We need a wearable lifting aid, an exoskeleton that helps at the hips and the arms, for the people who load castings on our transfer line. They lift parts of up to 15 kg, so 7.5 kg a hand, a few hundred times a shift, and we lose too many weeks to bad backs. My automation team will build ten a year for that line and look after them. What wears must come off with ordinary tools, and be something we can buy again or make.

Each hip needs 28 Nm of help at up to 105 degrees a second, over at least 90 degrees of bend forward and 15 back. Each forearm should be held up with 120 N, which is the part plus the wearer's own arm, over 750 mm of height and within a tenth all the way. He must be able to turn that down by hand to the bare arm's 45 N, and his hands must stay free to go from side to front. Our people are up to 340 mm across the hips, and the aisle leaves 650 mm for hips and machine together. Thigh length needs 30 mm of adjustment. The whole thing should weigh no more than 18.4 kg. There is 24 V DC at the line, 200 W per wearer. He and a colleague must each be able to cut the power, and he must be able to walk off without it.

Keep parts and outside work under 15,000 euros a unit. Our toolroom has welding, grinding, lathes, mills, saws, a press and a plastic printer. Within an hour's drive we can get castings, forgings, laser and water-jet cutting, bending, moulding, powder printing, sewing, circuit boards, heat treatment and anodising.

**Design reasoning**

**Loads**

1. **The back.** Two hips at 28 Nm give 56 Nm. That holds 15 kg at 56 / (15 × 9.81) = 0.38 m in front of the hip axis.

2. **The arms.** The cuff sits up to 970 mm from an arm's root hinge, so 120 N tips that hinge with 116 Nm, before the arm's own weight. With the elbow hinge bent square, 120 N at 507 mm twists the rear half of the arm with 61 Nm. The front half's weight brings it to about 66 Nm.

3. **Where the weight ends.** The arms hang on a crossbar, this on a spine, and the spine on a tube around the hips with a padded belt. Legs down to the floor would relieve the wearer, but need knees and feet that the mass limit can't pay for. The hips therefore carry about 2 × 120 N plus the machine.

**Arms that lift without power**

4. **Springs, not motors.** Each arm has two parallelograms in series. They need about 44 Nm (rear) and 38 Nm (front) at their lower pivots, more than a hip needs. Four more drives of that size would break the mass, the 200 W and the cost target. A parallelogram also keeps the next hinge upright, so a hand moves freely sideways. The root swings from 45 degrees back to 105 forward, the middle hinge 120 each way.

5. **Travel.** Beams of 285 mm swing from 46 degrees down to 50 up: 2 × 285 × (0.719 + 0.766) = 847 mm.

6. **An even lift.** An ordinary spring hooked straight from block to beam gives a lift that changes with angle. Here its inner end hangs on two pairs of levers, 58 and 88 mm long. With the beam level and the top setting, the rear spring pulls 280 + 13.4 × 60 = 1,090 N. The long levers then pull 1.16 kN at 38 mm from the pivot: 155 N at the beam's end, of which about 34 N carries the arm itself.

7. **Setting it.** A bronze slider moves the levers' anchor from 5 to 45 mm from the pivot. An M8 screw of 1.25 mm pitch drives it and holds by friction. A hand lever turns it through a universal joint. At 15 mm the lift is about 30 to 55 N.

8. **Stout springs.** The rear wire is 5.8 mm in a 38.5 mm coil. At 1.42 kN its shear stress is 8 × 1,420 × 32.7 × 1.27 / (π × 5.8³) = 770 MPa. For hundreds of lifts a shift that asks for SiCr wire, shot-peened while stretched.

9. **Twist.** The lower beam is a channel, open to the spring. The upper one is a 50 × 30 mm box, because a closed section resists twist: 66 Nm gives 66,000 / (2 × 47 × 26 × 1.5) = 18 MPa in its thinned wall. Within 35 mm of each pivot the box is open on one side; its stiffness there is to be tested. Its pivots are 38 mm apart across the arm and take 1.74 kN each. Even with 0.8 kN from the levers added, a 12 × 5 mm bush sees 42 MPa, against a static rating of 250. Plain PTFE-lined bushes can bear this slow rocking in 5 mm plates, at the price of too much friction for an even lift.

10. **Crossbar.** An arm held forward twists it with 122 Nm. A 70 × 20 × 2 mm box has 122,000 / (2 × 1,224 × 2) = 25 MPa. An open channel of that wall would see over 800.

**Hips that fit the aisle**

11. **A flat drive.** The limits leave (650 − 340) / 2 = 155 mm a side. An in-line motor with a planetary head typically uses all of that before belt and leg joint. A flat 90 mm motor and a flat 160:1 strain wave set, with the leg connector, take 82 mm.

12. **Torque and speed.** The motor's 0.44 Nm gives 70 Nm before losses and about 45 after them. The gear sets the limits: 28 Nm rated, 64 peak. At 105 degrees a second, each hip delivers 28 × 1.83 = 51 W and takes about 80 W from its motor. A crossed roller bearing takes the leg's side loads, and a gauged steel disc measures torque.

13. **Hard stop.** Two opposite lugs on the hip plate run in curved slots of the leg connector. At 64 Nm each takes 64 / (2 × 0.019) = 1.7 kN and bends at 35 MPa. A single lug would take twice that and pull on the plate sideways.

14. **Thigh link.** A fork lets the leg spread 20 degrees each way and still passes the hip's torque. The link telescopes from 198 to 238 mm in 10 mm steps and twists 30 degrees each way.

15. **Hip tube and back.** The 30 × 2.5 mm tube bends at 64,000 / 1,372 = 47 MPa at peak torque, and hides the cables. A ball joint lets the shoulder plate follow the back by a few degrees.

**Cables and cut-off**

16. Stop button and colleague's enabling switch lie in series with the coil of the motor relay, so either one cuts the motors. The spine holds the board and cools both servo drivers. Only the torque gauges' cable crosses the hip joint. It hangs in a loop of about 220 mm between points 80 to 140 mm apart, gripped at both ends.

**Making ten a year**

No part earns a mould or die at this volume.

- Beams and crossbar: sawn from stock sections, the beams' pivots reamed through both walls in one set-up.
- Side plates and levers: laser-cut, seats finished by machining.
- Brackets, spine, hangers, hip plates: milled from 6061, with corner radii for the cutter.
- Leg connector, link heads and levers: 7075. Torque disc, rotor shaft and spindles: 42CrMo4.
- Hip tube: bent in the softer T4 temper, then aged.
- Cradles, thigh shells, hip pads, pods: PA12 powder printing, as their curves would be slow to mill.
- Belt, cuffs and straps: cut and sewn.
- Bought: gears, motors, bearings, bushes, springs, drivers, buckles.

**Assembly and service**

1. Press in the bushes. Close the inner side plates on slider, spindle, long levers and hinge bracket.
2. Fit lower beam, short levers and spring, then outer block and upper beam.
3. Build each hip drive outward from its output bearing.
4. Fit ball joint, electronics and shoulder plate to the spine. Clamp the tube to it, then fit crossbar, struts and drives. Pull in the cables, and close the lid.
5. Add harness and thigh links, hang the arms on their hinge pins, and test the cut-off.

An arm comes off by two pins, once its hand lever is removed.

**Check against the brief**

- Hip help, 28 Nm at 105 degrees a second: torque met on the gear's rating; speed not shown. The motor must turn at 105 × 160 / 6 = 2,800 rpm, and such gears are usually rated at 2,000. Its speed at 24 V and the gear's life have to be worked out; heating to be tested.
- Hip range: met, 105 forward and 20 back against 90 and 15.
- 120 N within a tenth: missed. The calculated lift is 111 to 124 N over the whole travel, but pivot friction takes perhaps 15 N on a bent arm, which is to be tested. As 111 − 15 = 96 N falls below 108, the beams' pivots need needle bearings on hardened sleeves, in thicker plates. The levers leave these only 0.5 mm, so the beams must be wider too. Bearings, plates and beams have to be worked out together.
- Down to 45 N by hand: met on average only, as the lift then varies by some 12 N each way. It needs other lever lengths, still to be found. From the top it takes about 24 turns on each of four adjusters. Two of these sit behind his shoulders, so his reach to them is to be tested.
- Height: met, 847 mm against 750. Free sideways movement: met, 150 degrees at the root and 240 at the middle hinge.
- Hips of 340 mm: met as drawn, 341 mm, but the tube's bends can cost that 1 mm, so the hip pads must be thinner. The belt is 348 mm wide inside, as the hip pads' screw heads and washers stand 3.4 mm inside it on each side; a belt of 346 mm would leave only 339. Aisle: met at the hips, 580 mm over the drives. Missed at the arms, whose middle hinges stand about 540 mm out from his middle on each side when he reaches forward. Question to the buyer: is it as narrow at arm height? If so, the arms need another layout.
- Thigh adjustment: met, 40 mm against 30, though at the shortest setting the end fitting touches the tube.
- Mass: missed. The estimate is 21.1 kg, largely because of the stout springs and arms. The arms must lose 2.7 kg, plus whatever the dampers, spring cords, needle bearings and wider beams add: shorter beams can use the 97 mm of spare travel, if the shorter springs they need don't load their loops harder. The rest has to be worked out.
- 24 V: met, as motors and drivers are rated for it. 200 W: to be tested, as the motors' shafts alone take 160 W. Missed at peak, where the supply is planned for 16 A, or 384 W: the drivers must limit their current.
- Two ways to cut power: met in the circuit, but one welded relay contact would defeat both, so it needs a second relay. The wearer's button sits behind his right arm, so his reach to it is to be tested. Walking off without it: not shown. There is no brake, but the drag of a 160:1 gear is to be tested, and the rotor's magnets alone add 0.065 × 0.025² × 160² = 1.0 kg m² to each leg. If that is too much, the drives need a clutch.
- Hundreds of lifts a shift: to be tested. The springs' end loops are the weak spot, at an estimated 880 MPa. A steel cord through each spring must hold its pieces if a loop breaks. Its anchors have to be worked out, as the spring's loop fills the gap between the long levers.
- Upkeep: met except for the springs, though bushes need a press. Even with the arm right up, a rear spring pulls 280 + 13.4 × 18 = 520 N, so a safe way to change it must be devised. Cuffs and thigh bands are glued to their shells and change with them. Two flat sleeve nuts and screws hold each shoulder strap to its plate, as sewn loops would have to be cut off. The straps come off together with the screwed-on rib strap.
- Cost: not costed; quotes must show it against 15,000 euros. Unpowered arms, stock sections and four near-identical parallelograms serve it.

Two more trade-offs: with the part set down, the top setting still pushes each arm up with about 75 N. And the beams' stops are hard, so the arm must be raised or wound down before its cuff is opened. Each parallelogram needs a damper that slows a runaway arm, up or down, but bites only above lifting speed: the even lift leaves just 111 − 108 = 3 N for drag. Its size, mass and drag have to be worked out. The model below has no needle bearings at the beams' pivots, altered beams, levers or hip pads, dampers, spring cords or second relay yet, and must not be released without them.

design.py (build123d, millimetres) builds the pieces and their assembly, and ends with product, the parts list, where each made piece names the folder of its shop programs. Its other words: bodies: what moves as one, the first standing still; joins: how the copies of a body hold; joints: a tree, each at 0 in the pose drawn; stops: copies that meet at the end of a range; loops: pins that close a linkage; couples: gears, screws, belts and cables; springs: their two ends; cables: drawn only; order: each copy with the way it comes from, and how far; show: about six seconds of the product at work; stands: false if it is held, hung or bolted down; mounted: what a wall, door or bench holds; yearly: how many are made in a year; spec: the ratings, loads, sizes and flows of such a product; drives: what moves each axis; tools: tool points with their payload. Part 1 of 3:

FILE: design.py
"""Lifting exoskeleton: a trunk with two powered hips, and two spring-balanced arms."""

from collections import defaultdict
from functools import cache
from math import acos, asin, atan2, copysign, cos, degrees, hypot, radians, sin, sqrt, tan

from build123d import *


# ---------------------------------------------------------------- the pose
ROOT_SWING, REAR_LIFT, FRONT_LIFT, CUFF_SWIVEL, CUFF_TILT = 0, 6.5, 46, 22, 32
MIDDLE_SWING = dict(right=88, left=90.5)
SETTING = 15  # distance of Z from O: 30 to 55 N at the cuff, for an empty hand
THIGH_SPREAD = 7  # inward
LOWEST = 587.4  # heights below are from the wearer's soles; the thigh bands end this far above them

# Seats are this much under size: for needle bushes, for dowels and the ball joint, and for ball bearings.
# Wrapped bushes, slotted pins and seals come over size, and go into plain H7 holes.
PRESS, PIN_PRESS, RING_PRESS = 0.03, 0.02, 0.01

# ---------------------------------------------------------------- one parallelogram
# Its origin is O, the lower beam's inner pivot; x runs out along the arm, z up.
BEAM, RISE = 285, 120
LIFT_RANGE = (-46, 50)
CHANNEL_W, CHANNEL_H, CHANNEL_WALL, NOSE = 50, 30, 3, 12
TUBE_OPEN = 35  # the upper beam is a tube, open only this far from each pivot
RELIEF_T, LOWER_RELIEF, UPPER_RELIEF = 1.5, (35, 260), (42, 243)  # between the pivots, the beams' walls that face the spring are milled this thin
BLOCK_W, PLATE_T, PLATE_NOSE = 33, 5, 13
AXLE_D, JOURNAL_D, SEAT_D, SEAT_FLANGE = 8, 10, 12, 18  # PTFE-lined bushes 10 x 12 x 6 at B, where the spring's loop hangs
LARGE_AXLE_D, LARGE_JOURNAL_D, LARGE_SEAT_D, LARGE_FLANGE, LARGE_RING = 10, 12, 14, 20, 12.5  # bushes 12 x 14 x 6 at O and at both upper pivots
RING_W, FLANGE_SINK = 6.5, 0.6  # the bushes run on sleeves this long, and their sunk flanges guide the beams sideways
LEVER_X, LEVER_Y, LEVER_Z = 45, 58, 88  # with Z at 45 the lift is 116 to 124 N, from 45 degrees down to 45 up
LEVER_W, LEVER_T, LEVER_PIN, NEEDLE_D = 14, 6, 6, 10
Z_LEVER_AT, Y_LEVER_AT = 3, 10  # inner faces, from the middle plane
LEAN, SETTINGS = 51.4, (5, 45)  # the line on which Z slides
SPINDLE_OFF, SPINDLE_D, SPINDLE_PITCH = 16, 8, 1.25
HEAD_BLOCK, FOOT_BLOCK = (55, 64), (-14, -4)  # along the spindle
SLIDER_FOOT, SLIDER_HEAD = FOOT_BLOCK[1] - SETTINGS[0], HEAD_BLOCK[0] - SETTINGS[1]  # its ends, from Z: the blocks stop them
SLIDER_L, TONGUE_W, TONGUE_H, NUT_W, NUT_RELIEF = SLIDER_HEAD - SLIDER_FOOT, 6, 4.5, 13, 2
HEAD_SCREWS, FOOT_SCREW = [(59.5, 6.5), (59.5, 25.5)], (-9, 25)  # along and below the line of Z
SHAFT_AT, SHAFT_D, YOKE_L, YOKE_PIN = 75, 6, 15.5, 11.8
STOP_D, STOP_T, STOP_AT = 12, 3.5, 25
INNER_SCREWS = [(-39, z) for z in (67, 91.5, 116)]
OUTER_SCREWS = [(14, z) for z in (57, 81, 105)]
INNER_BACK, INNER_FRONT, OUTER_BACK, OUTER_FRONT = -47, -31, 6, 22.5
COILS, HOOK = 24, 22.5
REAR_SPRING = dict(wire=5.8, outside=38.5, hook=HOOK)  # 13.4 N/mm from 280 N, 184 long when free: 120 N at the cuff, and 34 N of the arm's own weight
FRONT_SPRING = dict(wire=5.5, outside=37.5, hook=HOOK)  # 11.5 N/mm from 160 N, 177 long when free: 120 N, and 12 N
SEAT_RING = 10.5  # the springs' loops fit it closely, as full-size loops would open at their pull of up to 1.4 kN

# ---------------------------------------------------------------- swing hinges and cuff
HINGE_BACK, MIDDLE_REACH, CUFF_REACH = 100, 75, 45
LUG_T, LUG_PITCH, LUG_FLOOR, LUG_R = 8, 53, 52, 14.5
HINGE_SEAT = 8.03  # reamed, for the hinge pins' M8 shanks
LUG_H = LUG_PITCH + LUG_T
HINGE_D, BUSH_D, BUSH_FLANGE = 12, 14, 1
ROOT_RANGE, MIDDLE_RANGE = (-45, 105), (-120, 120)  # forward or inward
ROOT_STOP, ROOT_STOP_AT, LAND_H = 8, 26, 9  # the lugs' sides meet a pin and a bevel at the root, and a land at the middle hinge
SWING, NOSE_R, STOP_PIN, STOP_PIN_AT = 150, 11.8, 4, 14  # at the cuff a pin meets the shoulders of the lug's nose
SWIVEL_MID = 30  # the middle of the cuff's swing, inward
SWIVEL_L, SWIVEL_H, TILT_Z = 72, LUG_PITCH - LUG_T - 2 * BUSH_FLANGE - 0.2, 21.4
CUFF = dict(length=180, wide=15.5, narrow=3.7, radius=25.5, thick=3)
CRADLE_DROP, CRADLE_KEEL, CRADLE_AT, CRADLE_SCREWS = 78, 52, 45, (-17, 27)

# ---------------------------------------------------------------- back
BACK_Y, CROSSBAR_Z = -170, 1380
CROSSBAR = (484, 20, 70)
CROSSBAR_WALL, PLUG_L = 2, 60
PLUG_WINDOWS = [(-19, -23, 52, 12), (-19, 0, 52, 8), (-18, 23, 34, 12)]  # middle, length and width
ROOT_X, ROOT_OFF, ROOT_PLATE = 231, 36, 10
ROOT_SCREWS = [(x, z) for x in (-8, -36) for z in (-11, 11)]  # arm mount: four M6 and two 6 mm dowels
ROOT_DOWELS = [(-22, z) for z in (-11, 11)]
SPINE_W, SPINE_D, SPINE_TOP, SPINE_LOW, SPINE_WALL, SPINE_FLOOR = 130, 28, 1427, 1128, 6, 4
FOOT_W, FOOT_T, GROOVE_W = 110, 8, 44
HOLE_ROW = 35
CLAMP_Z, DRIVER_Z, BOARD_Z = (1360, 1400), (1170, 1210), (1262, 1320)
SPINE_RIB, HEAD_WALL, CLAMP_LUG_W, CLAMP_LUG_T = 38, 4, 13, 14  # the spine's head is pocketed beside its rib, round a lug for each clamp screw
BAY_TOP, LID_T, LID_Z = 1336, 1.5, (1140, 1235, 1328)  # the bay for the electronics
BOARD_W, BOARD_H, BOARD_T, BOARD_CORNER, BOARD_MID, BOARD_BOSS = 112, 100, 1.6, 4, 1283, 4
PLUGS = dict(pod=7, encoder=20, torque=33, driver=48)  # along the board's lower edge, from the middle
BALL_Z, BALL_DEPTH, BALL_GAP, BALL_PLATE, BALL_PIN, SIDE_BEND = 1384, 20, 1.5, (36, 76, 8), 28, 6
BALL_SCREWS = [(x, y) for x in (-11, 11) for y in (-15, 22)]
SHOULDER_Z, SHOULDER_T, PAD_T, STRAP_T, WEBBING = 1344, 3, 8, 5, 2
# A strip's run: straight lengths, and bends as (outer radius, angle).
SHOULDER_RUN = [111, (150, 42), 55]
STRAP_RUN, STRAP_W, STRAP_X, STRAP_FROM = [28, (25, 48), 22, (135, 90), 118], 55, 87, 26
STRAP_POSTS = [(12, y) for y in (-14, 14)]  # from the strap's rear end: sleeve nuts hold it to the shoulder plate
FOLD, BUCKLE_BAR = [(4, 190), 21], dict(waist=31, chest=23)  # webbing goes round a buckle's bar and is sewn to itself
RIB_X, RIB_BEND, RIB_LAP, CHEST_Z = 155, 75, 22, 1440  # the rib strap
PANEL_HOLE, PANEL_NUT, PANEL_NUT_T, PANEL_WALL = 16.2, 19, 2.5, 3  # for the M16 x 1 sockets and stop button, and their lock nuts
STOP_BUTTON_X, STOP_HOUSING, STOP_TABS = 213, 34, 23

# ---------------------------------------------------------------- hip frame, belt and links
FRAME_D, FRAME_WALL, FRAME_BEND, FRAME_X, FRAME_Z, FRAME_HOLE = 30, 2.5, 60, 226, 1100, 18
ENTRY_AT, POWER_CABLE_D = 4.5, 4.5  # the bush in each mouth of the tube grips four cables, this far off its middle each way
SADDLE_H, SADDLE_L, SADDLE_T, SADDLE_BOLT, SPLIT = 52, 44, 25, 20.5, 0.5
SADDLE_X = FOOT_W / 2 - SADDLE_L / 2
FRAME_Y = BACK_Y + FOOT_T + SADDLE_T
HIP_Y, HIP_Z, HIP_RANGE, HIP_RATIO = 10, 983, (-20, 105), 160
BELT_PLATE_T, BELT_Z, BELT_H, BELT_X, BELT_R, BELT_SIDE = 8, 1080, 135, 179, 95, 86
BELT_SCREWS = [(-68, 1060), (68, 1060), (-42, 1040), (42, 1040), (0, 1034)]
BELT_RUN = [BELT_SIDE, (BELT_R, 90), 2 * (BELT_X - BELT_R), (BELT_R, 90), BELT_SIDE]
WAIST_LAP, WAIST_BEND = 37, 70
WAIST_RUN = [WAIST_LAP, (WAIST_BEND, 90), BELT_X + WEBBING - WAIST_BEND - BUCKLE_BAR["waist"], *FOLD]
EYE_D, EYE_W, EYE_BORE, EYE_FLAT, HEAD_L, SPIGOT, FITTING_L, SOCKET = 24, 15.8, 10, 14, 28, 20, 55, 30
LINK_D, ROD_D, LINK_TUBE, BRACE_TUBE, ROD_L, PLUNGER_AT, COLLAR_D = 22, 16, 115, 60, 118, 110, 30
ROD_HOLES, TWIST, TWIST_AT, TWIST_TIP = (15, 25, 35, 45, 55), 30, 42, 11
THIGH, STRUT, BRACE = 208, 238, BRACE_TUBE + 2 * HEAD_L
STRUT_X, STRUT_RISE, STRUT_Y, STRUT_FOOT_W, ANCHOR_X, ANCHOR_Z = 154, 33, -203, 24, 76, 1378
SPREAD, FORK_DROP, FORK_AT, FORK_W = 20, 62, -32, 34
BAND = dict(length=165, wide=21.3, narrow=5, radius=54.7, thick=4)
BAND_PIVOT, SHELL_BOSS, FLAP_EDGE = 35, 13, 8

# ---------------------------------------------------------------- hip drive
# z runs outward along the hip axis from the hanger's inner face; y is up.
HANGER_X, HANGER_T, HANGER_BOSS = FRAME_X + SADDLE_T, 8, 10
HANGER_RISE = FRAME_Z - HIP_Z
ROTOR_SEAT, ROTOR_FLANGE, CABLE_HOLE = 21 - RING_PRESS, 1.1, 6.5
MOTOR_D, STATOR_D, STATOR_Z, MOTOR_TOP, COVER_T, MOTOR_PCD, ROTOR_BORE = 102, 90, (15, 24), 30, 3, 96, 44
GEAR_D, SPLINE_D, SPLINE_Z, SPLINE_PCD, CUP_FLOOR, CUP_PCD = 78, 70, (-4.5, 1.5), 62, -12.5, 24  # strain wave set, size 20
ROLLER, ROLLER_Z, RING_PCD, RING_END = (35, 60), (-26, -16), 69, -31
DISC_D, DISC_Z, DISC_PCD, DISC_RIM, SEAL = 68, (-39, -32), 61, 54, (40, 50, 4)
CONNECTOR_Z, HIP_STOP_AT, HIP_STOP_D, HIP_STOP_H = -49, 19, 12, 6  # the hard stop: two opposite lugs of the hip plate, in curved slots of the leg connector
GAUGE_CABLE_D, GAUGE_SLOT_DEPTH, GRIP_D, GRIP_L = 3, 4, 4.6, 20  # the torque disc's rim squeezes a rubber grip onto the gauges' cable
GAUGE_Z, GRIP_END = DISC_Z[0] - GAUGE_SLOT_DEPTH / 2, DISC_RIM / 2 + GRIP_L
INNER_PLATE_Z, INNER_PLATE_T, INNER_PLATE_R = -2 * SADDLE_T, 6, 30
HIP_PAD_T = HANGER_X + INNER_PLATE_Z - INNER_PLATE_T - BELT_X
HIP_PAD_SCREWS, ENCODER_SCREWS = [(-13, 55), (13, 55)], [(-14, 0), (14, 0)]
POD_AT, POD_D, POD_L, POD_Z, POD_TURN, POD_EAR = 65, 32, 56, 21, 30, 4

PITCH = {3: 0.5, 4: 0.7, 5: 0.8, 6: 1, 8: 1.25}
CLEAR = {3: 3.4, 4: 4.5, 5: 5.5, 6: 6.6, 8: 8.5}
UP, DOWN = (Align.CENTER, Align.CENTER, Align.MIN), (Align.CENTER, Align.CENTER, Align.MAX)
CUT = Mode.SUBTRACT


# ================================================================ sketches and features
def polar(radius, angle):
    return radius * cos(radians(angle)), radius * sin(radians(angle))


def circle_of(pcd, count, start=0):
    return [polar(pcd / 2, start + 360 * k / count) for k in range(count)]


def along_spindle(s, n=0):
    """The point s along the line of Z from O, and n below that line."""
    return -s * sin(radians(LEAN)) - n * cos(radians(LEAN)), s * cos(radians(LEAN)) - n * sin(radians(LEAN))


def outline(*corners, on=Plane.XY):
    """A polygon of (x, y) or (x, y, corner radius)."""
    points, ends = [Vector(c[0], c[1]) for c in corners], []
    for k, (p, corner) in enumerate(zip(points, corners)):
        a, b = (points[k - 1] - p).normalized(), (points[(k + 1) % len(points)] - p).normalized()
        radius, half = corner[2] if len(corner) > 2 else 0, acos(a.dot(b)) / 2
        ends.append((p + a * (radius / tan(half)), p + (a + b).normalized() * (radius / sin(half) - radius), p + b * (radius / tan(half))))
    with BuildSketch(on) as sketch:
        with BuildLine():
            for k, (start, middle, end) in enumerate(ends):
                if (start - ends[k - 1][2]).length > 1e-6:
                    Line(ends[k - 1][2], start)
                if (end - start).length > 1e-6:
                    ThreePointArc(start, middle, end)
        make_face()
    return sketch.sketch


def slab(sketch, height, way=(0, 0, 1), mode=Mode.ADD):
    extrude(sketch, height, dir=way, mode=mode)


def turned(*corners):
    """Revolves a half section of (diameter, z) or (diameter, z, chamfer) about z."""
    points, section = [Vector(c[0] / 2, c[1]) for c in corners], []
    for k, (p, corner) in enumerate(zip(points, corners)):
        near = (points[k - 1], points[(k + 1) % len(points)])
        section += [p + (q - p).normalized() * corner[2] for q in near] if len(corner) > 2 else [p]
    revolve(outline(*[(p.X, p.Y) for p in section], on=Plane.XZ), Axis.Z)


def face_at(x, y, z, looking):
    """A place on a face that looks that way: the holes below go into it."""
    return Plane((x, y, z), z_dir=looking).location


def drill(d, depth, lead=0):
    Cylinder(d / 2, depth, align=DOWN, mode=CUT)
    if lead:
        Cone(d / 2, d / 2 + lead, lead, align=DOWN, mode=CUT)


def tap_blind(d, depth):
    drill(d, depth)
    drill(round(d - PITCH[d], 1), depth + 2 * PITCH[d])


def countersink(d, depth):
    """For an ISO 10642 screw."""
    drill(CLEAR[d], depth)
    Cone(CLEAR[d] / 2, 1.12 * d, 1.12 * d - CLEAR[d] / 2, align=DOWN, mode=CUT)


def curved_slot(radius, middle, sweep, width, z):
    with BuildSketch(Plane.XY.offset(z)) as sketch:
        SlotArc(arc_about_z(radius, middle - sweep / 2, sweep), width)
    return sketch.sketch


def arc_about_z(radius, start, sweep):
    return Edge.make_three_point_arc(*[polar(radius, start + sweep * k / 2) for k in range(3)])


def stop_nose(reach, end_w, shoulder=12):
    """A lug along +x with a round nose about the origin. Its shoulders meet the stop pin at the ends of the swing."""
    half, corner = BLOCK_W / 2, 1.7
    way = Vector(polar(1, 180 - SWING / 2))
    off = Vector(way.Y, -way.X) * (STOP_PIN / 2)
    root = way * sqrt((NOSE_R + corner) ** 2 - (STOP_PIN / 2 - corner) ** 2) + off * (1 - 2 * corner / STOP_PIN)
    touch, foot, tip = root * (NOSE_R / root.length), root + off * (2 * corner / STOP_PIN), off + way * ((half - off.Y) / way.Y)
    with BuildSketch() as sketch:
        with BuildLine():
            RadiusArc((-NOSE_R, 0), touch, NOSE_R)
            RadiusArc(touch, foot, -corner)
            Polyline(foot, tip, (shoulder, half), (reach, end_w / 2), (reach, 0))
            mirror(about=Plane.XZ)
        make_face()
    return sketch.sketch


def stop_pin_at(angle):
    return polar(STOP_PIN_AT, 180 + angle)


def beside_lug(angle, along, off=BLOCK_W / 2):
    """A point on the leading side of a lug that has swung to that angle."""
    (x, y), (u, v) = polar(along, angle), polar(off, angle + (90 if angle > 0 else -90))
    return x + u, y + v


def run_line(run, inset=0):
    """The edges of a strip's run in the XZ plane, which starts along +x and curls toward +z."""
    here, edges = Location(), []
    for part in run:
        if isinstance(part, tuple):
            radius, angle = part
            turns = [here * Pos(0, 0, radius) * Rot(0, -angle * k / 2, 0) * Pos(0, 0, -radius) for k in range(3)]
            edges.append(Edge.make_three_point_arc(*[(t * Pos(0, 0, inset)).position for t in turns]))
            here = turns[-1]
        else:
            edges.append(Edge.make_line((here * Pos(0, 0, inset)).position, (here * Pos(part, 0, inset)).position))
            here = here * Pos(part, 0, 0)
    return edges


def run_end(run):
    """The place at a run's end, x along it."""
    return Pos(run_line(run)[-1] @ 1) * Rot(0, -sum(part[1] for part in run if isinstance(part, tuple)), 0)


def strip(run, width, thick):
    outer, inner = run_line(run), run_line(run, thick)
    ends = [Edge.make_line(outer[0] @ 0, inner[0] @ 0), Edge.make_line(outer[-1] @ 1, inner[-1] @ 1)]
    extrude(Face(Wire(outer + inner + ends)), width / 2, both=True)


def shaped_strip(run, front, thick):
    """A bent sheet with square edges, whose outline seen along z is front."""
    prism = [Solid.extrude(face.moved(Pos(0, 0, -1)), (0, 0, 200)) for face in front.faces()][0]
    for edge in run_line(run):
        for face in (Face.extrude(edge.moved(Pos(0, -200, 0)), (0, 400, 0)) & prism).faces():
            add(Solid.thicken(face, thick if face.normal_at().Z > 0 else -thick))


def taper(size):
    return degrees(atan2(size["wide"] - size["narrow"], size["length"]))


def sleeve_skin(size, z, offset):
    core = size["wide"] + (size["narrow"] - size["wide"]) * z / size["length"]
    radius = size["radius"] + offset
    return outline(*[(*polar((core + radius) / cos(radians(22.5)), 22.5 + 45 * k), radius) for k in range(8)], on=Plane.XY.offset(z))


def sleeve(size, inner, outer, start, end):
    """A tapered wrap of eight soft folds along z, between two offsets from its inside."""
    loft([sleeve_skin(size, z, outer) for z in (start, end)], ruled=True)
    loft([sleeve_skin(size, z, inner) for z in (start - 1, end + 1)], ruled=True, mode=CUT)


def keep_sector(middle, half):
    corners = [polar(300, middle + half * k / 2) for k in range(-2, 3)]
    slab(outline((0, 0), *corners, on=Plane.XY.offset(-50)), 300, mode=Mode.INTERSECT)


# ================================================================ linkage
def meeting(a, ra, b, rb):
    """The point ra from a and rb from b, left of the line from a to b."""
    d = hypot(b[0] - a[0], b[1] - a[1])
    x, y = polar(ra, heading(a, b) + degrees(acos((ra**2 + d**2 - rb**2) / (2 * ra * d))))
    return a[0] + x, a[1] + y


def heading(a, b):
    return degrees(atan2(b[1] - a[1], b[0] - a[0]))


def lever_points(lift):
    """X, Y, Z and B at that beam angle."""
    x, z = polar(LEVER_X, lift), along_spindle(SETTING)
    return x, meeting(z, LEVER_Z, x, LEVER_Y), z, polar(BEAM, lift)


def spring_length(lift):
    _, y, _, b = lever_points(lift)
    return hypot(b[0] - y[0], b[1] - y[1])


STOP_ANGLE = degrees(asin((NOSE + STOP_D / 2) / STOP_AT))
STOPS = [polar(STOP_AT, LIFT_RANGE[1] + STOP_ANGLE), (polar(STOP_AT, LIFT_RANGE[0] - STOP_ANGLE)[0], RISE + polar(STOP_AT, LIFT_RANGE[0] - STOP_ANGLE)[1])]
BLOCK_SCREWS = [along_spindle(*p) for p in (*HEAD_SCREWS, FOOT_SCREW)]
CROSS_S = (SHAFT_AT - SPINDLE_OFF * cos(radians(LEAN))) / sin(radians(LEAN))  # the universal joint's middle, along the spindle
CROSS_Z = along_spindle(CROSS_S, SPINDLE_OFF)[1]
SHAFT_FOOT, SHAFT_TOP, HANDLE_Z, HANDLE_PIN = CROSS_Z + 8, 140, LUG_FLOOR + LUG_T + BUSH_FLANGE + LUG_H + 0.2, 12


# ================================================================ arm pieces
def nose_corner(x, z):
    """How far below the pivot the tangent from (x, z) to a beam's round nose meets the nose's tip line."""
    return NOSE * tan((atan2(-z, x) - acos(NOSE / hypot(x, z))) / 2)


def beam(slope, holes, relief, closed=False):
    """A channel open toward +z, or a tube, with its pivots along y. slope: the corners from the inner nose down to the web."""
    web, inside = NOSE - CHANNEL_H, CHANNEL_W - 2 * CHANNEL_WALL
    with BuildPart() as part:
        side = outline((-NOSE, NOSE, NOSE), *slope, (BEAM - 8, web), (BEAM + NOSE, -nose_corner(-8, web), NOSE), (BEAM + NOSE, NOSE, NOSE), on=Plane.XZ)
        extrude(side, CHANNEL_W / 2, both=True)
        with Locations((BEAM / 2, 0, web + CHANNEL_WALL)):
            Box(2 * BEAM, inside, CHANNEL_H - 2 * CHANNEL_WALL * closed, align=UP, mode=CUT)
        if closed:
            with BuildSketch():
                with Locations((0, 0), (BEAM, 0)):
                    RectangleRounded(2 * TUBE_OPEN, inside, 7)
            extrude(amount=NOSE, mode=CUT)
        with BuildSketch(Plane.XY.offset((NOSE - CHANNEL_WALL if closed else web) + RELIEF_T)):
            with Locations((sum(relief) / 2, 0)):
                RectangleRounded(relief[1] - relief[0], inside - 1, 7)
        extrude(amount=CHANNEL_WALL, mode=CUT)
        for x, d in [(0, LARGE_AXLE_D), *holes]:
            with Locations(face_at(x, CHANNEL_W / 2, 0, (0, 1, 0))):
                drill(d, CHANNEL_W, 0.3)
    return part.part


def make_lower_beam():
    return beam([(-NOSE, -NOSE, NOSE), (17, -NOSE, 20), (27, NOSE - CHANNEL_H)], [(LEVER_X, LEVER_PIN), (BEAM, AXLE_D)], LOWER_RELIEF)


def make_upper_beam():
    """Closed, as it carries the twist of a bent arm: 66 Nm at the rated load."""
    return beam([(-NOSE, -nose_corner(-14, NOSE - CHANNEL_H), NOSE), (14, NOSE - CHANNEL_H)], [(BEAM, LARGE_AXLE_D)], UPPER_RELIEF, closed=True)


def bearing_seats(seat, flange, *heights):
    with Locations([(0, height, PLATE_T) for height in heights]):
        drill(flange + 0.5, FLANGE_SINK)
    with Locations([(0, height, PLATE_T - FLANGE_SINK) for height in heights]):
        drill(seat, PLATE_T, 0.3)


def make_inner_plate_a():
    """Side plate of the inner block; z = PLATE_T is its outer face."""
    nose = PLATE_NOSE
    with BuildPart() as part:
        slab(outline((INNER_BACK, RISE + nose, 4), (nose, RISE + nose, nose), (nose, 112, 14), (-3, 62, 130), (nose, 16, 20), (nose, -9, 12), (*along_spindle(-16, 14), 12), (*along_spindle(-16, 32), 6),
                     (*along_spindle(66, 32), 6), (*along_spindle(66, -2), 3), (INNER_BACK, 46, 3)), PLATE_T)
        with BuildSketch():
            with Locations(along_spindle((FOOT_BLOCK[1] + HEAD_BLOCK[0]) / 2, SPINDLE_OFF)):
                SlotCenterToCenter(HEAD_BLOCK[0] - FOOT_BLOCK[1], TONGUE_W, rotation=90 + LEAN)
        extrude(amount=PLATE_T, mode=CUT)
        bearing_seats(LARGE_SEAT_D, LARGE_FLANGE, 0, RISE)
        for d, points in ((6, INNER_SCREWS), (4, BLOCK_SCREWS)):
            with Locations([(*p, PLATE_T) for p in points]):
                countersink(d, PLATE_T)
        with Locations([(*p, PLATE_T) for p in STOPS]):
            drill(4, PLATE_T)
    return part.part


def make_outer_plate_a():
    nose = PLATE_NOSE
    with BuildPart() as part:
        slab(outline((-12.5, -12.5, 12), (13, -12.5, 12), (OUTER_FRONT, 42, 30), (OUTER_FRONT, 116, 10), (8, RISE + nose, 12), (-nose, RISE + nose, nose), (-nose, 111, 8), (3, 100, 16), (3, 24, 22), (-12.5, 9, 8)), PLATE_T)
        bearing_seats(SEAT_D, SEAT_FLANGE, 0)
        bearing_seats(LARGE_SEAT_D, LARGE_FLANGE, RISE)
        with Locations([(*p, PLATE_T) for p in OUTER_SCREWS]):
            countersink(6, PLATE_T)
    return part.part


def mirrored(piece):
    with BuildPart() as part:
        add(piece)
        mirror(about=Plane.YZ, mode=Mode.REPLACE)
    return part.part


def make_inner_plate_b():
    return mirrored(make_inner_plate_a())


def make_outer_plate_b():
    return mirrored(make_outer_plate_a())


def between_lugs(x0, x1):
    """Clears a bracket between its lugs, from x0 to x1."""
    extrude(outline((x0, LUG_T, 5.5), (x1, LUG_T), (x1, LUG_PITCH), (x0, LUG_PITCH, 5.5), on=Plane.XZ), BLOCK_W, both=True, mode=CUT)


def plate_threads(points, x, z):
    with Locations([face_at(px + x, BLOCK_W / 2, pz - z, (0, 1, 0)) for px, pz in points]):
        drill(6, BLOCK_W)


def make_inner_bracket():
    """The moving half of a swing hinge, about its pins. It also carries the adjuster's shaft."""
    with BuildPart() as part:
        slab(outline(*both_sides((-LUG_R, LUG_R - 1, LUG_R - 1), (12, BLOCK_W / 2), (HINGE_BACK + INNER_FRONT, BLOCK_W / 2))), LUG_H)
        between_lugs(HINGE_BACK + INNER_BACK, -30)
        with Locations((0, 0, LUG_H)):
            drill(BUSH_D, LUG_H)
        with Locations(face_at(0, 0, 0, (0, 0, -1))):
            drill(BUSH_D, 1, 0.3)
        with Locations((HINGE_BACK - SHAFT_AT, 0, LUG_H)):
            drill(SHAFT_D, LUG_H, 0.3)
        plate_threads(INNER_SCREWS, HINGE_BACK, LUG_FLOOR + LUG_T + BUSH_FLANGE)
    return part.part


def outer_bracket(reach, pin_d, height=LUG_H):
    """The fixed half of a hinge, about its pins."""
    half = BLOCK_W / 2
    with BuildPart() as part:
        slab(outline((OUTER_BACK - reach, -half), (OUTER_FRONT - reach, -half), (-LUG_R, -LUG_R), (LUG_R, -LUG_R, LUG_R), (LUG_R, LUG_R, LUG_R), (-LUG_R, LUG_R), (OUTER_FRONT - reach, half), (OUTER_BACK - reach, half)), height)
        between_lugs(OUTER_FRONT - reach, 30)
        with Locations((0, 0, LUG_H)):
            drill(pin_d, LUG_H, 0.3)
        plate_threads(OUTER_SCREWS, -reach, LUG_FLOOR)
    return part.part


def make_middle_bracket():
    """The flanks of the land on its upper lug stop the swing; its back is hollowed for the upper axle's spacer."""
    with BuildPart() as part:
        add(outer_bracket(MIDDLE_REACH, HINGE_SEAT, LUG_H + LAND_H))
        swept = both_sides(beside_lug(MIDDLE_RANGE[1], 15.5), beside_lug(MIDDLE_RANGE[1], 45), (30, 30))
        slab(outline(*swept, on=Plane.XY.offset(LUG_H)), LAND_H, mode=CUT)
        with Locations(face_at(-MIDDLE_REACH, BLOCK_W / 2, RISE - LUG_FLOOR, (0, 1, 0))):
            drill(LARGE_RING + 3, BLOCK_W)
    return part.part


def make_cuff_bracket():
    """The stop pin goes into one of two holes, for a left or a right arm."""
    with BuildPart() as part:
        add(outer_bracket(CUFF_REACH, CLEAR[6]))
        with Locations([face_at(*stop_pin_at(a), 0, (0, 0, -1)) for a in (-SWIVEL_MID, SWIVEL_MID)]):
            drill(STOP_PIN, LUG_T + 1)
    return part.part


ROOT_STOP_XY = beside_lug(ROOT_RANGE[1], ROOT_STOP_AT, (BLOCK_W + ROOT_STOP) / 2)


def make_root_bracket():
    """The fixed half of the root hinge, about its pins. Turned over, it serves the other side."""
    back, front = -ROOT_OFF, ROOT_PLATE - ROOT_OFF
    with BuildPart() as part:
        bevel, notch = beside_lug(ROOT_RANGE[0], 32), beside_lug(ROOT_RANGE[0], 6)
        slab(outline((-44, back), (bevel[0], back), bevel, (*notch, 6.1), (LUG_R, -12, 11), (LUG_R, LUG_R, LUG_R), (-17, LUG_R, 6.1), (-17, 29, 8), (-36, 29, 9), (-44, front)), LUG_H)
        extrude(outline((front, LUG_T), (40, LUG_T), (40, LUG_PITCH), (front, LUG_PITCH), on=Plane.YZ), 60, both=True, mode=CUT)
        with Locations((0, 0, LUG_H)):
            drill(HINGE_SEAT, LUG_H, 0.3)
        with Locations((*ROOT_STOP_XY, LUG_H)):
            drill(ROOT_STOP - PIN_PRESS, LUG_H, 0.3)
        with Locations([face_at(x, front, LUG_H / 2 + z, (0, 1, 0)) for x, z in ROOT_SCREWS]):
            drill(CLEAR[6], ROOT_PLATE)
            drill(11, 6)
        with Locations([face_at(x, front, LUG_H / 2 + z, (0, 1, 0)) for x, z in ROOT_DOWELS]):
            drill(6 - PIN_PRESS, ROOT_PLATE)
    return part.part


def make_hinge_pin():
    """z = 0 is the shoulder that seats on the fixed lug."""
    journal = LUG_T + BUSH_FLANGE + 0.2
    with BuildPart() as part:
        turned((0, -18.5), (8, -18.5, 0.9), (8, 0), (HINGE_D - 0.04, 0, 0.3), (HINGE_D - 0.04, journal), (20, journal), (20, journal + 4, 1.5), (0, journal + 4))
        with BuildSketch(Plane.XY.offset(-20)):
            RegularPolygon(17 / 2, 6, major_radius=False)
        extrude(amount=40, mode=Mode.INTERSECT)
    return part.part


def tapped_pin(d, length, thread, depth):
    with BuildPart() as part:
        turned((0, -length / 2), (d, -length / 2, 0.3), (d, length / 2, 0.3), (0, length / 2))
        with Locations(Pos(0, 0, length / 2), Rot(180, 0, 0) * Pos(0, 0, length / 2)):
            tap_blind(thread, depth)
    return part.part


def make_axle():
    return tapped_pin(AXLE_D - 0.01, CHANNEL_W - 0.2, 5, 10.5)


def make_upper_axle():
    return tapped_pin(LARGE_AXLE_D - 0.01, CHANNEL_W - 0.2, 5, 10.5)


def make_stub_axle():
    """At O, where the slider passes between the side plates; z = 0 bears on the sleeve."""
    shank, length = LARGE_AXLE_D - 0.01, RING_W + CHANNEL_WALL - 0.1
    with BuildPart() as part:
        turned((5, -1.5), (LARGE_RING, -1.5, 0.3), (LARGE_RING, 0), (shank, 0), (shank, length, 0.3), (5, length))
    return part.part


def ring(outside, bore, length, edge=0.3):
    with BuildPart() as part:
        turned((bore, 0), (outside, 0, edge), (outside, length, edge), (bore, length))
    return part.part


def journal_sleeve(journal, bore):
    """Turns in a pivot's bush; the axle's screw clamps its square end, at z = 0, to the beam."""
    with BuildPart() as part:
        turned((bore, -RING_W), (journal - 0.04, -RING_W, 0.3), (journal - 0.04, 0), (bore, 0))
    return part.part


def make_pivot_sleeve():
    return journal_sleeve(JOURNAL_D, AXLE_D)


def make_large_pivot_sleeve():
    return journal_sleeve(LARGE_JOURNAL_D, LARGE_AXLE_D)


def make_axle_spacer():
    return ring(SEAT_RING, 8.1, CHANNEL_W - 2 * CHANNEL_WALL - 2 * RING_W)


def make_upper_axle_spacer():
    return ring(LARGE_RING, LARGE_AXLE_D + 0.1, CHANNEL_W - 2 * CHANNEL_WALL - 2 * RING_W)


def make_lever_spacer():
    return ring(SEAT_RING, 6.1, 2 * Z_LEVER_AT - 0.2)


def make_pin_spacer():
    """Keeps the levers y, and their needle bushes, apart at X."""
    return ring(SEAT_RING, 6.1, 2 * Y_LEVER_AT - 0.2)


X_PIN, Y_PIN, Z_PIN = CHANNEL_W, 2 * (Y_LEVER_AT + LEVER_T) - 4.2, 2 * (Z_LEVER_AT + LEVER_T) + 0.2
Y_PIN_SEAT = 4.6


def make_pin_x():
    return tapped_pin(LEVER_PIN, X_PIN, 4, 7)


def make_pin_y():
    """Its countersunk screws tighten on a seat in each end, and leave the levers a little play."""
    with BuildPart() as part:
        add(tapped_pin(LEVER_PIN, Y_PIN, 4, 7))
        with Locations(Pos(0, 0, Y_PIN / 2), Rot(180, 0, 0) * Pos(0, 0, Y_PIN / 2)):
            drill(4, 1, Y_PIN_SEAT / 2 - 2)
    return part.part


def make_pin_z():
    with BuildPart() as part:
        turned((4, -Z_PIN / 2), (LEVER_PIN, -Z_PIN / 2, 0.3), (LEVER_PIN, Z_PIN / 2, 0.3), (4, Z_PIN / 2))
    return part.part


def lever(length, end_bore):
    with BuildPart() as part:
        with BuildSketch():
            with Locations((length / 2, 0)):
                SlotCenterToCenter(length, LEVER_W)
        extrude(amount=LEVER_T)
        for x, d in ((0, NEEDLE_D - PRESS), (length, end_bore)):
            with Locations((x, 0, LEVER_T)):
                drill(d, LEVER_T, 0.3)
    return part.part


def make_lever_y():
    """Its screw at Y lies flush, to pass between the side plates."""
    with BuildPart() as part:
        add(lever(LEVER_Y, LEVER_PIN))
        with Locations((LEVER_Y, 0, LEVER_T)):
            countersink(4, LEVER_T)
    return part.part


def make_lever_z():
    return lever(LEVER_Z, NEEDLE_D - PRESS)


def make_slider():
    """The spindle's nut, along x. Its tongues run in the side plates' slots, and its lug carries Z."""
    middle = ((SLIDER_FOOT + SLIDER_HEAD) / 2, 0)
    with BuildPart() as part:
        with Locations(middle):
            Box(SLIDER_L, NUT_W, NUT_W)
            Box(SLIDER_L, TONGUE_W + 3, BLOCK_W - 0.2)
        with BuildSketch():
            with Locations(middle):
                RectangleRounded(SLIDER_L, TONGUE_W - 0.06, 1)
        extrude(amount=BLOCK_W / 2 + TONGUE_H, both=True)
        extrude(outline((SLIDER_FOOT, NUT_W / 2), (SLIDER_HEAD, NUT_W / 2), (6, SPINDLE_OFF + 6.5, 6), (-6, SPINDLE_OFF + 6.5, 6)), Z_LEVER_AT - 0.1, both=True)
        with Locations((0, SPINDLE_OFF, Z_LEVER_AT - 0.1)):
            drill(LEVER_PIN, 2 * Z_LEVER_AT, 0.3)
        with Locations(face_at(SLIDER_HEAD, 0, 0, (1, 0, 0))):
            drill(SPINDLE_D, SLIDER_L)
            drill(CLEAR[SPINDLE_D], NUT_RELIEF)
    return part.part


def spindle_block(span, low, high, bore, screws):
    """z runs along the spindle from O, and x down from the spindle."""
    with BuildPart() as part:
        with Locations(((low + high) / 2 - SPINDLE_OFF, 0, span[0])):
            Box(high - low, BLOCK_W, span[1] - span[0], align=UP)
        with Locations((0, 0, span[1])):
            drill(bore, span[1] - span[0], 0.3)
        with Locations([face_at(n - SPINDLE_OFF, side * BLOCK_W / 2, s, (0, side, 0)) for s, n in screws for side in (-1, 1)]):
            tap_blind(4, 8.5)
    return part.part


def make_spindle_head():
    return spindle_block(HEAD_BLOCK, 1, 31, 10, HEAD_SCREWS)


def make_spindle_foot():
    return spindle_block(FOOT_BLOCK, 10, 30, 6, [FOOT_SCREW])


def cross_hole(d, z, across, way=(1, 0, 0)):
    with Locations(face_at(way[0] * across / 2, way[1] * across / 2, z, way)):
        drill(d, across)


SPINDLE_END = FOOT_BLOCK[0] - 0.3


def make_spindle():
    """M8, which locks itself. A lowered arm pulls it onto its collar, and a raised one against the washer at its foot."""
    collar, hub = HEAD_BLOCK[1] + BUSH_FLANGE, CROSS_S - YOKE_L
    with BuildPart() as part:
        turned((0, SPINDLE_END), (5.95, SPINDLE_END, 0.3), (5.95, FOOT_BLOCK[1] + 0.1), (SPINDLE_D, FOOT_BLOCK[1] + 0.1, 0.8), (SPINDLE_D, HEAD_BLOCK[0]), (SPINDLE_D - 0.04, HEAD_BLOCK[0]),
               (SPINDLE_D - 0.04, collar), (13, collar, 0.3), (13, hub, 0.3), (SHAFT_D - 0.04, hub), (SHAFT_D - 0.04, CROSS_S - 8, 0.4), (0, CROSS_S - 8))
        cross_hole(2, CROSS_S - YOKE_PIN, SHAFT_D)
        with Locations(face_at(0, 0, SPINDLE_END, (0, 0, -1))):
            tap_blind(3, 6.5)
    return part.part


def make_adjuster_shaft():
    with BuildPart() as part:
        turned((0, SHAFT_FOOT), (SHAFT_D - 0.04, SHAFT_FOOT, 0.4), (SHAFT_D - 0.04, SHAFT_TOP, 0.4), (0, SHAFT_TOP))
        for z in (CROSS_Z + YOKE_PIN, HANDLE_Z + HANDLE_PIN):
            cross_hole(2, z, SHAFT_D, (0, 1, 0))
    return part.part


def make_beam_stop():
    with BuildPart() as part:
        turned((CLEAR[4], 0), (STOP_D, 0, 0.3), (STOP_D, STOP_T, 0.3), (0, STOP_T), (0, 0.5), (CLEAR[4], 0.5))
        with Locations((0, 0, STOP_T)):
            countersink(4, STOP_T)
    return part.part


def make_cuff_post():
    return tapped_pin(HINGE_D - 0.04, LUG_PITCH - LUG_T, 6, 12)


def make_cuff_swivel():
    """Turns on the post; the cradle tilts on its end."""
    with BuildPart() as part:
        slab(stop_nose(SWIVEL_L, 18, 2), LUG_T + 1)
        slab(outline(*both_sides((-LUG_R, BLOCK_W / 2, 12), (2, BLOCK_W / 2), (SWIVEL_L, 9)), on=Plane.XY.offset(LUG_T + 1)), TILT_Z - LUG_T + 8)
        Cylinder(10.5, SWIVEL_H, align=UP)
        with Locations((0, 0, SWIVEL_H)):
            drill(BUSH_D, SWIVEL_H, 0.3)
        with Locations(face_at(SWIVEL_L, 0, TILT_Z, (1, 0, 0))):
            tap_blind(8, 20.5)
            drill(8.5, 8)
        with Locations(face_at(SWIVEL_L, 0, TILT_Z - STOP_PIN_AT, (1, 0, 0))):
            drill(STOP_PIN, 9)
    return part.part


def make_cradle_arm():
    """x is up from the tilt pin, y along the forearm."""
    top = CRADLE_DROP - CRADLE_KEEL
    with BuildPart() as part:
        slab(stop_nose(top, BLOCK_W), LUG_T)
        slab(outline((6, -BLOCK_W / 2), (12, CRADLE_SCREWS[0] - 7, 4), (top, CRADLE_SCREWS[0] - 7, 2), (top, CRADLE_SCREWS[1] + 7, 2), (12, CRADLE_SCREWS[1] + 7, 4), (4, BLOCK_W / 2)), LUG_T)
        with Locations((0, 0, LUG_T)):
            drill(BUSH_D, LUG_T, 0.3)
        with Locations([face_at(top, y, LUG_T / 2, (1, 0, 0)) for y in CRADLE_SCREWS]):
            tap_blind(4, 9)
    return part.part


def make_cradle():
    """A trough under the forearm, along z from the cuff's elbow end."""
    with BuildPart() as part:
        with Locations((0, -CRADLE_KEEL, CRADLE_AT + sum(CRADLE_SCREWS) / 2)):
            Box(14, 16, 62, align=(Align.CENTER, Align.MIN, Align.CENTER))
        sleeve(CUFF, CUFF["thick"], CUFF["thick"] + 3, -22, 130)
        keep_sector(-90, 36)
        with Locations([face_at(0, -CRADLE_KEEL + 16, CRADLE_AT + z, (0, 1, 0)) for z in CRADLE_SCREWS]):
            drill(CLEAR[4], 16)
            drill(8.5, 11.5)
    return part.part


def wrap(size):
    """Opens along +y, where the flap closes it."""
    with BuildPart() as part:
        sleeve(size, 0, size["thick"], 0, size["length"])
        Box(1, 100, size["length"], align=(Align.CENTER, Align.MIN, Align.MIN), mode=CUT)
    return part.part


def flap(size):
    """Hook and loop, over the opening and the two folds beside it."""
    with BuildPart() as part:
        sleeve(size, size["thick"], size["thick"] + WEBBING, FLAP_EDGE, size["length"] - FLAP_EDGE)
        keep_sector(90, 45)
    return part.part


def make_cuff():
    return wrap(CUFF)


def make_cuff_flap():
    return flap(CUFF)


# ================================================================ back
def make_crossbar():
    length, deep, high = CROSSBAR
    with BuildPart() as part:
        Box(length, deep, high)
        Box(length, deep - 2 * CROSSBAR_WALL, high - 2 * CROSSBAR_WALL, mode=CUT)
        for side in (-1, 1):
            for x, z, d in [*[(HOLE_ROW, z, CLEAR[6]) for z in CLAMP_Z], (ANCHOR_X, ANCHOR_Z, CLEAR[8])]:
                with Locations(face_at(side * x, -deep / 2, z - CROSSBAR_Z, (0, -1, 0))):
                    drill(12, CROSSBAR_WALL)
                    drill(d, deep)
            for d, points in ((CLEAR[6], ROOT_SCREWS), (6, ROOT_DOWELS)):
                with Locations([face_at(side * (ROOT_X + x), deep / 2, z, (0, 1, 0)) for x, z in points]):
                    drill(d, CROSSBAR_WALL)
            with Locations(face_at(STOP_BUTTON_X + side * STOP_TABS, 0, -high / 2, (0, 0, -1))):
                drill(CLEAR[4], CROSSBAR_WALL)
    return part.part


PLUG_T, PLUG_H = CROSSBAR[1] - 2 * CROSSBAR_WALL - 0.2, CROSSBAR[2] - 2 * CROSSBAR_WALL - 0.3


def make_crossbar_plug():
    """Gives the arm mount its threads; x from the root hinge, z = 0 against the front wall."""
    end = CROSSBAR[0] / 2 - ROOT_X
    with BuildPart() as part:
        slab(outline((end - PLUG_L, -PLUG_H / 2, 2), (end, -PLUG_H / 2), (end, PLUG_H / 2), (end - PLUG_L, PLUG_H / 2, 2)), PLUG_T, (0, 0, -1))
        with BuildSketch():
            for x, y, length, width in PLUG_WINDOWS:
                with Locations((x, y)):
                    SlotOverall(length, width)
        extrude(amount=-PLUG_T, mode=CUT)
        with Locations(ROOT_SCREWS):
            drill(6, PLUG_T)
        with Locations(ROOT_DOWELS):
            drill(6.03, PLUG_T, 0.3)
        with Locations([face_at(STOP_BUTTON_X - ROOT_X + x, PLUG_H / 2, CROSSBAR_WALL - CROSSBAR[1] / 2, (0, 1, 0)) for x in (-STOP_TABS, STOP_TABS)]):
            tap_blind(4, 9)
    return part.part


def crush_sleeve(d, height, bore):
    """Its spigot passes the crossbar's rear wall and bears on the front one."""
    with BuildPart() as part:
        turned((bore, CROSSBAR_WALL - CROSSBAR[1]), (11.8, CROSSBAR_WALL - CROSSBAR[1], 0.5), (11.8, 0), (d, 0, 0.4), (d, height, 1.5), (bore, height))
    return part.part


ANCHOR_H = BACK_Y - CROSSBAR[1] - STRUT_Y + EYE_W / 2


def make_clamp_bush():
    return crush_sleeve(22, 5, CLEAR[6])


def make_brace_anchor():
    return crush_sleeve(26, ANCHOR_H, CLEAR[8])


def saddle_bolts(x=0, y=0):
    return [(x + dx, y + dy) for dx in (-SADDLE_L / 4, SADDLE_L / 4) for dy in (-SADDLE_BOLT, SADDLE_BOLT)]


FOOT_BOLTS = saddle_bolts(-SADDLE_X, FRAME_Z) + saddle_bolts(SADDLE_X, FRAME_Z)
LID_SCREWS = [(side * (SPINE_W / 2 - SPINE_WALL / 2), y) for side in (-1, 1) for y in LID_Z]
BUTTON_CABLE_Z = 1305


def make_spine():
    """y is the height above the floor, and z runs forward from the rear face."""
    half, bay, foot = SPINE_W / 2, SPINE_W / 2 - SPINE_WALL, FRAME_Z - SADDLE_H / 2 - 2
    with BuildPart() as part:
        slab(outline((-half, SPINE_LOW, 2), (half, SPINE_LOW, 2), (half, SPINE_TOP, 3), (-half, SPINE_TOP, 3)), SPINE_D)
        right = [(FOOT_W / 2, foot, 3), (FOOT_W / 2, SPINE_LOW - 10, 9), (half, SPINE_LOW, 2), (half, SPINE_LOW + 6)]
        slab(outline(*right, *[(-c[0], *c[1:]) for c in reversed(right)]), FOOT_T)
        slab(outline((-GROOVE_W / 2, SPINE_LOW + 4, 9), (GROOVE_W / 2, SPINE_LOW + 4, 9), (GROOVE_W / 2, SPINE_TOP), (-GROOVE_W / 2, SPINE_TOP)), 1, mode=CUT)
        slab(outline((-bay, SPINE_LOW + SPINE_WALL, 6), (bay, SPINE_LOW + SPINE_WALL, 6), (bay, BAY_TOP, 6), (-bay, BAY_TOP, 6), on=Plane.XY.offset(SPINE_FLOOR)), SPINE_D, mode=CUT)
        with Locations((0, SPINE_LOW, FOOT_T)):
            Box(32, 20, SPINE_D, align=UP, mode=CUT)
        rib, low, high, lug = SPINE_RIB / 2, BAY_TOP + HEAD_WALL, SPINE_TOP - HEAD_WALL, CLAMP_LUG_W / 2
        pocket = [(rib, high, 6), (half - HEAD_WALL, high, 6), (half - HEAD_WALL, low, 6), (rib, low, 6)]
        lugs = [corner for y in CLAMP_Z for corner in ((rib, y - lug, 6), (HOLE_ROW + lug, y - lug, lug), (HOLE_ROW + lug, y + lug, lug), (rib, y + lug, 6))]
        for side in (-1, 1):
            for corners, floor in ((pocket, CLAMP_LUG_T), (pocket + lugs, SPINE_FLOOR)):
                slab(outline(*[(side * x, y, r) for x, y, r in corners], on=Plane.XY.offset(floor)), SPINE_D, mode=CUT)
        with Locations([(side * HOLE_ROW, y, SPINE_FLOOR) for side in (-1, 1) for y in BOARD_Z]):
            Cylinder(4, BOARD_BOSS, align=UP)
        for side in (-1, 1):
            for y, top, d in [*[(y, CLAMP_LUG_T, 6) for y in CLAMP_Z], *[(y, SPINE_FLOOR, 4) for y in DRIVER_Z], (BOARD_Z[1], SPINE_FLOOR + BOARD_BOSS, 3)]:
                with Locations((side * HOLE_ROW, y, top)):
                    drill(d, top)
            with Locations((side * HOLE_ROW, BOARD_Z[0], SPINE_FLOOR + BOARD_BOSS)):
                tap_blind(3, 5.2)
        with Locations([(*p, SPINE_D) for p in LID_SCREWS]):
            tap_blind(3, 7.5)
        with Locations([face_at(*p, 0, (0, 0, -1)) for p in FOOT_BOLTS]):
            countersink(5, FOOT_T)
        with Locations(face_at(0, BALL_Z, 1, (0, 0, -1))):
            drill(19 - PIN_PRESS, BALL_DEPTH + 2, 0.4)
            drill(17, SPINE_D)
        with Locations((0, BALL_Z - BALL_PIN, SPINE_D)):
            drill(6 - PIN_PRESS, 12, 0.3)
        with Locations(face_at(-half, BUTTON_CABLE_Z, 16, (-1, 0, 0))):
            drill(5, SPINE_WALL)
    return part.part

def make_spine_lid():
    with BuildPart() as part:
        with BuildSketch():
            with Locations((0, (SPINE_LOW + BAY_TOP + SPINE_WALL) / 2)):
                RectangleRounded(SPINE_W + 4, BAY_TOP + SPINE_WALL - SPINE_LOW, 3)
            with Locations(LID_SCREWS):
                Circle(CLEAR[3] / 2, mode=CUT)
            with Locations((0, SPINE_LOW)):
                RectangleRounded(24, 44, 8, mode=CUT)
        extrude(amount=LID_T)
    return part.part


def make_back_pad():
    with BuildPart() as part:
        with BuildSketch():
            with Locations((0, 1245)):
                RectangleRounded(146, 184, 8)
            with Locations([p for p in LID_SCREWS if p[1] > LID_Z[0]]):
                Circle(3.5, mode=CUT)
        extrude(amount=PAD_T)
    return part.part


BALL_PIN_HOLE = round(6 + 4 * BALL_PIN * sin(radians(SIDE_BEND / 2)), 1)


def make_ball_plate():
    """Carries the shoulder plate on the ball; its edges meet the spine after a few degrees. z points to the rear."""
    width, height, thick = BALL_PLATE
    boss = SPINE_D + BALL_GAP - BALL_DEPTH - 4.5
    with BuildPart() as part:
        with BuildSketch():
            RectangleRounded(width, height, 6)
        extrude(amount=-thick)
        Cylinder(6.5, boss, align=UP)
        with Locations((0, 0, boss)):
            drill(10, 3, 0.3)
            drill(8, boss + thick)
        with Locations(BALL_SCREWS):
            drill(5, thick)
        with Locations((0, -BALL_PIN)):
            drill(BALL_PIN_HOLE, thick)
    return part.part


def both_sides(*corners):
    return [*corners, *[(c[0], -c[1], *c[2:]) for c in reversed(corners) if c[1]]]


def make_shoulder_plate():
    """x runs up from the lower edge, and z forward."""
    with BuildSketch() as front:
        add(outline(*both_sides((0, 65, 6), (92, 65, 60), (243, 139, 8), (251, 62, 25), (236, 0, 140))))
        for side in (-1, 1):
            with Locations((157, side * 67)):
                RectangleRounded(14, 30, 3, rotation=side * 18, mode=CUT)
        with Locations((173, 0)):
            SlotOverall(94, 14, mode=CUT)
        with Locations((103, 0)):
            RectangleRounded(11, 16, 3, mode=CUT)
        with Locations([(BALL_Z - SHOULDER_Z + y, x) for x, y in BALL_SCREWS]):
            Circle(CLEAR[5] / 2, mode=CUT)
        with Locations((BALL_Z - SHOULDER_Z, 0)):
            Circle(5, mode=CUT)
    with BuildPart() as part:
        shaped_strip(SHOULDER_RUN, front.sketch, SHOULDER_T)
        with Locations([run_end(SHOULDER_RUN[:2]) * Pos(STRAP_FROM + x, side * STRAP_X + y, SHOULDER_T) for side in (-1, 1) for x, y in STRAP_POSTS]):
            drill(6, SHOULDER_T + 1)
    return part.part


PAD_RUN = [SHOULDER_RUN[0], (SHOULDER_RUN[1][0] - SHOULDER_T, SHOULDER_RUN[1][1]), SHOULDER_RUN[2]]


def make_shoulder_pad():
    with BuildPart() as part:
        shaped_strip(PAD_RUN, outline(*both_sides((72, 58, 8), (96, 60, 40), (204, 112, 8), (204, 52, 8), (226, 46, 8))), PAD_T)
    return part.part


def strap(run, width, thick):
    with BuildPart() as part:
        strip(run, width, thick)
    return part.part


def make_shoulder_strap():
    with BuildPart() as part:
        strip(STRAP_RUN, STRAP_W, STRAP_T)
        with Locations([(*p, STRAP_T) for p in STRAP_POSTS]):
            drill(6, STRAP_T)
    return part.part


HARNESS = Plane((0, BACK_Y + SPINE_D + BALL_GAP + BALL_PLATE[2], SHOULDER_Z), x_dir=(0, 0, 1), z_dir=(0, 1, 0)).location
PLATE_TOP = HARNESS * run_end(SHOULDER_RUN[:2]) * Pos(0, 0, SHOULDER_T)
STRAP_START = PLATE_TOP * Pos(STRAP_FROM, 0, 0)
CHEST_Y = (STRAP_START * run_end(STRAP_RUN)).position.Y
RIB_Y, RIB_Z = HARNESS.position.Y + SHOULDER_T, BALL_Z + BALL_SCREWS[0][1]
RIB_SIDE = [(RIB_BEND, 90), CHEST_Y - STRAP_T - RIB_Y - 2 * RIB_BEND, (RIB_BEND, 90)]
RIB_RUN = [RIB_LAP, *RIB_SIDE, 2 * (RIB_X - RIB_BEND), *RIB_SIDE, RIB_LAP]
RIB_START = Plane((RIB_BEND + RIB_LAP - RIB_X, CHEST_Y - STRAP_T, RIB_Z), x_dir=(-1, 0, 0), z_dir=(0, -1, 0)).location
CHEST_RUN = [STRAP_X + STRAP_W / 2 - BUCKLE_BAR["chest"], *FOLD]


def make_rib_strap():
    """From one shoulder strap round the back to the other; the shoulder plate's lower screws hold it."""
    with BuildPart() as part:
        strip(RIB_RUN, 25, WEBBING)
        with Locations([RIB_START.inverse() * face_at(x, RIB_Y, RIB_Z, (0, -1, 0)) for x, y in BALL_SCREWS if y < 0]):
            drill(CLEAR[5], WEBBING)
    return part.part


def make_chest_strap():
    return strap(CHEST_RUN, 25, WEBBING)


def nut_trap(plane):
    """Under a panel hole: the lock nut's pocket, and the slot along x by which it slides in."""
    across = PANEL_NUT + 0.4
    with BuildSketch(plane.offset(-PANEL_WALL)) as trap:
        RegularPolygon(across / 2, 6, major_radius=False)
        Rectangle(20, across, align=(Align.MIN, Align.CENTER))
    return trap.sketch


def make_stop_housing():
    """A cup along z under the crossbar, for a 16 mm panel button."""
    radius = STOP_HOUSING / 2
    with BuildPart() as part:
        Cylinder(radius, 30, align=UP)
        fillet(part.edges().sort_by(Axis.Z)[0], 3)
        with Locations((0, radius + 1, CROSSBAR[1] / 2)):
            Box(2 * STOP_TABS + 10, 4, 16, align=(Align.CENTER, Align.MAX, Align.CENTER))
        with Locations((0, 0, 24)):
            drill(STOP_HOUSING - 8, 21)
        with Locations((0, 0, 30)):
            drill(PANEL_HOLE, 6)
        extrude(nut_trap(Plane((0, 0, 30), (0, 1, 0), (0, 0, 1))), -3, dir=(0, 0, 1), mode=CUT)
        with Locations([face_at(x, radius + 1, CROSSBAR[1] / 2, (0, 1, 0)) for x in (-STOP_TABS, STOP_TABS)]):
            drill(CLEAR[4], 4)
        with Locations(face_at(radius, 0, 10, (1, 0, 0))):
            drill(5, 6)
    return part.part


def make_main_board():
    with BuildPart() as part:
        with BuildSketch():
            RectangleRounded(BOARD_W, BOARD_H, BOARD_CORNER)
            with Locations([(side * HOLE_ROW, y - BOARD_MID) for side in (-1, 1) for y in BOARD_Z]):
                Circle(1.6, mode=CUT)
            with Locations((-PLUGS["pod"], 6.6 - BOARD_H / 2), *[(side * PLUGS["driver"], 4.6 - BOARD_H / 2) for side in (-1, 1)]):  # the power plugs' pegs
                Circle(1.5, mode=CUT)
        extrude(amount=BOARD_T)
    return part.part


# ================================================================ hip frame, belt and links
FRAME_LEG = HIP_Y + SADDLE_L / 2 - FRAME_Y


def make_frame_tube():
    """Carries both drives, and their cables inside."""
    with BuildPart() as part:
        with BuildLine() as path:
            FilletPolyline((FRAME_X, FRAME_LEG), (FRAME_X, 0), (-FRAME_X, 0), (-FRAME_X, FRAME_LEG), radius=FRAME_BEND)
        with BuildSketch(Plane((FRAME_X, FRAME_LEG, 0), z_dir=(0, -1, 0))):
            Circle(FRAME_D / 2)
            Circle(FRAME_D / 2 - FRAME_WALL, mode=CUT)
        sweep(path=path.line)
        with Locations((0, 0, FRAME_D / 2)):
            drill(FRAME_HOLE, FRAME_D / 2)
    return part.part


def half_clamp(length, *corners):
    """One half of a clamp on the frame tube, which runs along z; the split faces -x."""
    extrude(outline((SPLIT, -SADDLE_H / 2), *corners, (SPLIT, SADDLE_H / 2)), length / 2, both=True)
    Cylinder(FRAME_D / 2, length, mode=CUT)


def make_saddle():
    with BuildPart() as part:
        half_clamp(SADDLE_L, (SADDLE_T, -SADDLE_H / 2, 2), (SADDLE_T, SADDLE_H / 2, 2))
        with Locations([face_at(SADDLE_T, y, z, (1, 0, 0)) for z, y in saddle_bolts()]):
            drill(CLEAR[5], SADDLE_T)
    return part.part


STRUT_REACH = FRAME_Y - STRUT_Y - EYE_W / 2


def make_strut_foot():
    with BuildPart() as part:
        half_clamp(STRUT_FOOT_W, (20, -SADDLE_H / 2, 6), (28, 4, 12), (STRUT_REACH, STRUT_RISE - 11, 2), (STRUT_REACH, STRUT_RISE + 11, 2), (30, STRUT_RISE + 11, 10), (12, SADDLE_H / 2, 8))
        with Locations([face_at(SPLIT, y, 0, (-1, 0, 0)) for y in (-SADDLE_BOLT, SADDLE_BOLT)]):
            tap_blind(5, 12)
        with Locations(face_at(STRUT_REACH, STRUT_RISE, 0, (1, 0, 0))):
            tap_blind(8, 16.5)
    return part.part


def make_strut_cap():
    with BuildPart() as part:
        half_clamp(STRUT_FOOT_W, (21, -SADDLE_H / 2, 4), (21, SADDLE_H / 2, 4))
        with Locations([face_at(21, y, 0, (1, 0, 0)) for y in (-SADDLE_BOLT, SADDLE_BOLT)]):
            drill(CLEAR[5], 21)
            drill(9, 6)
    return part.part
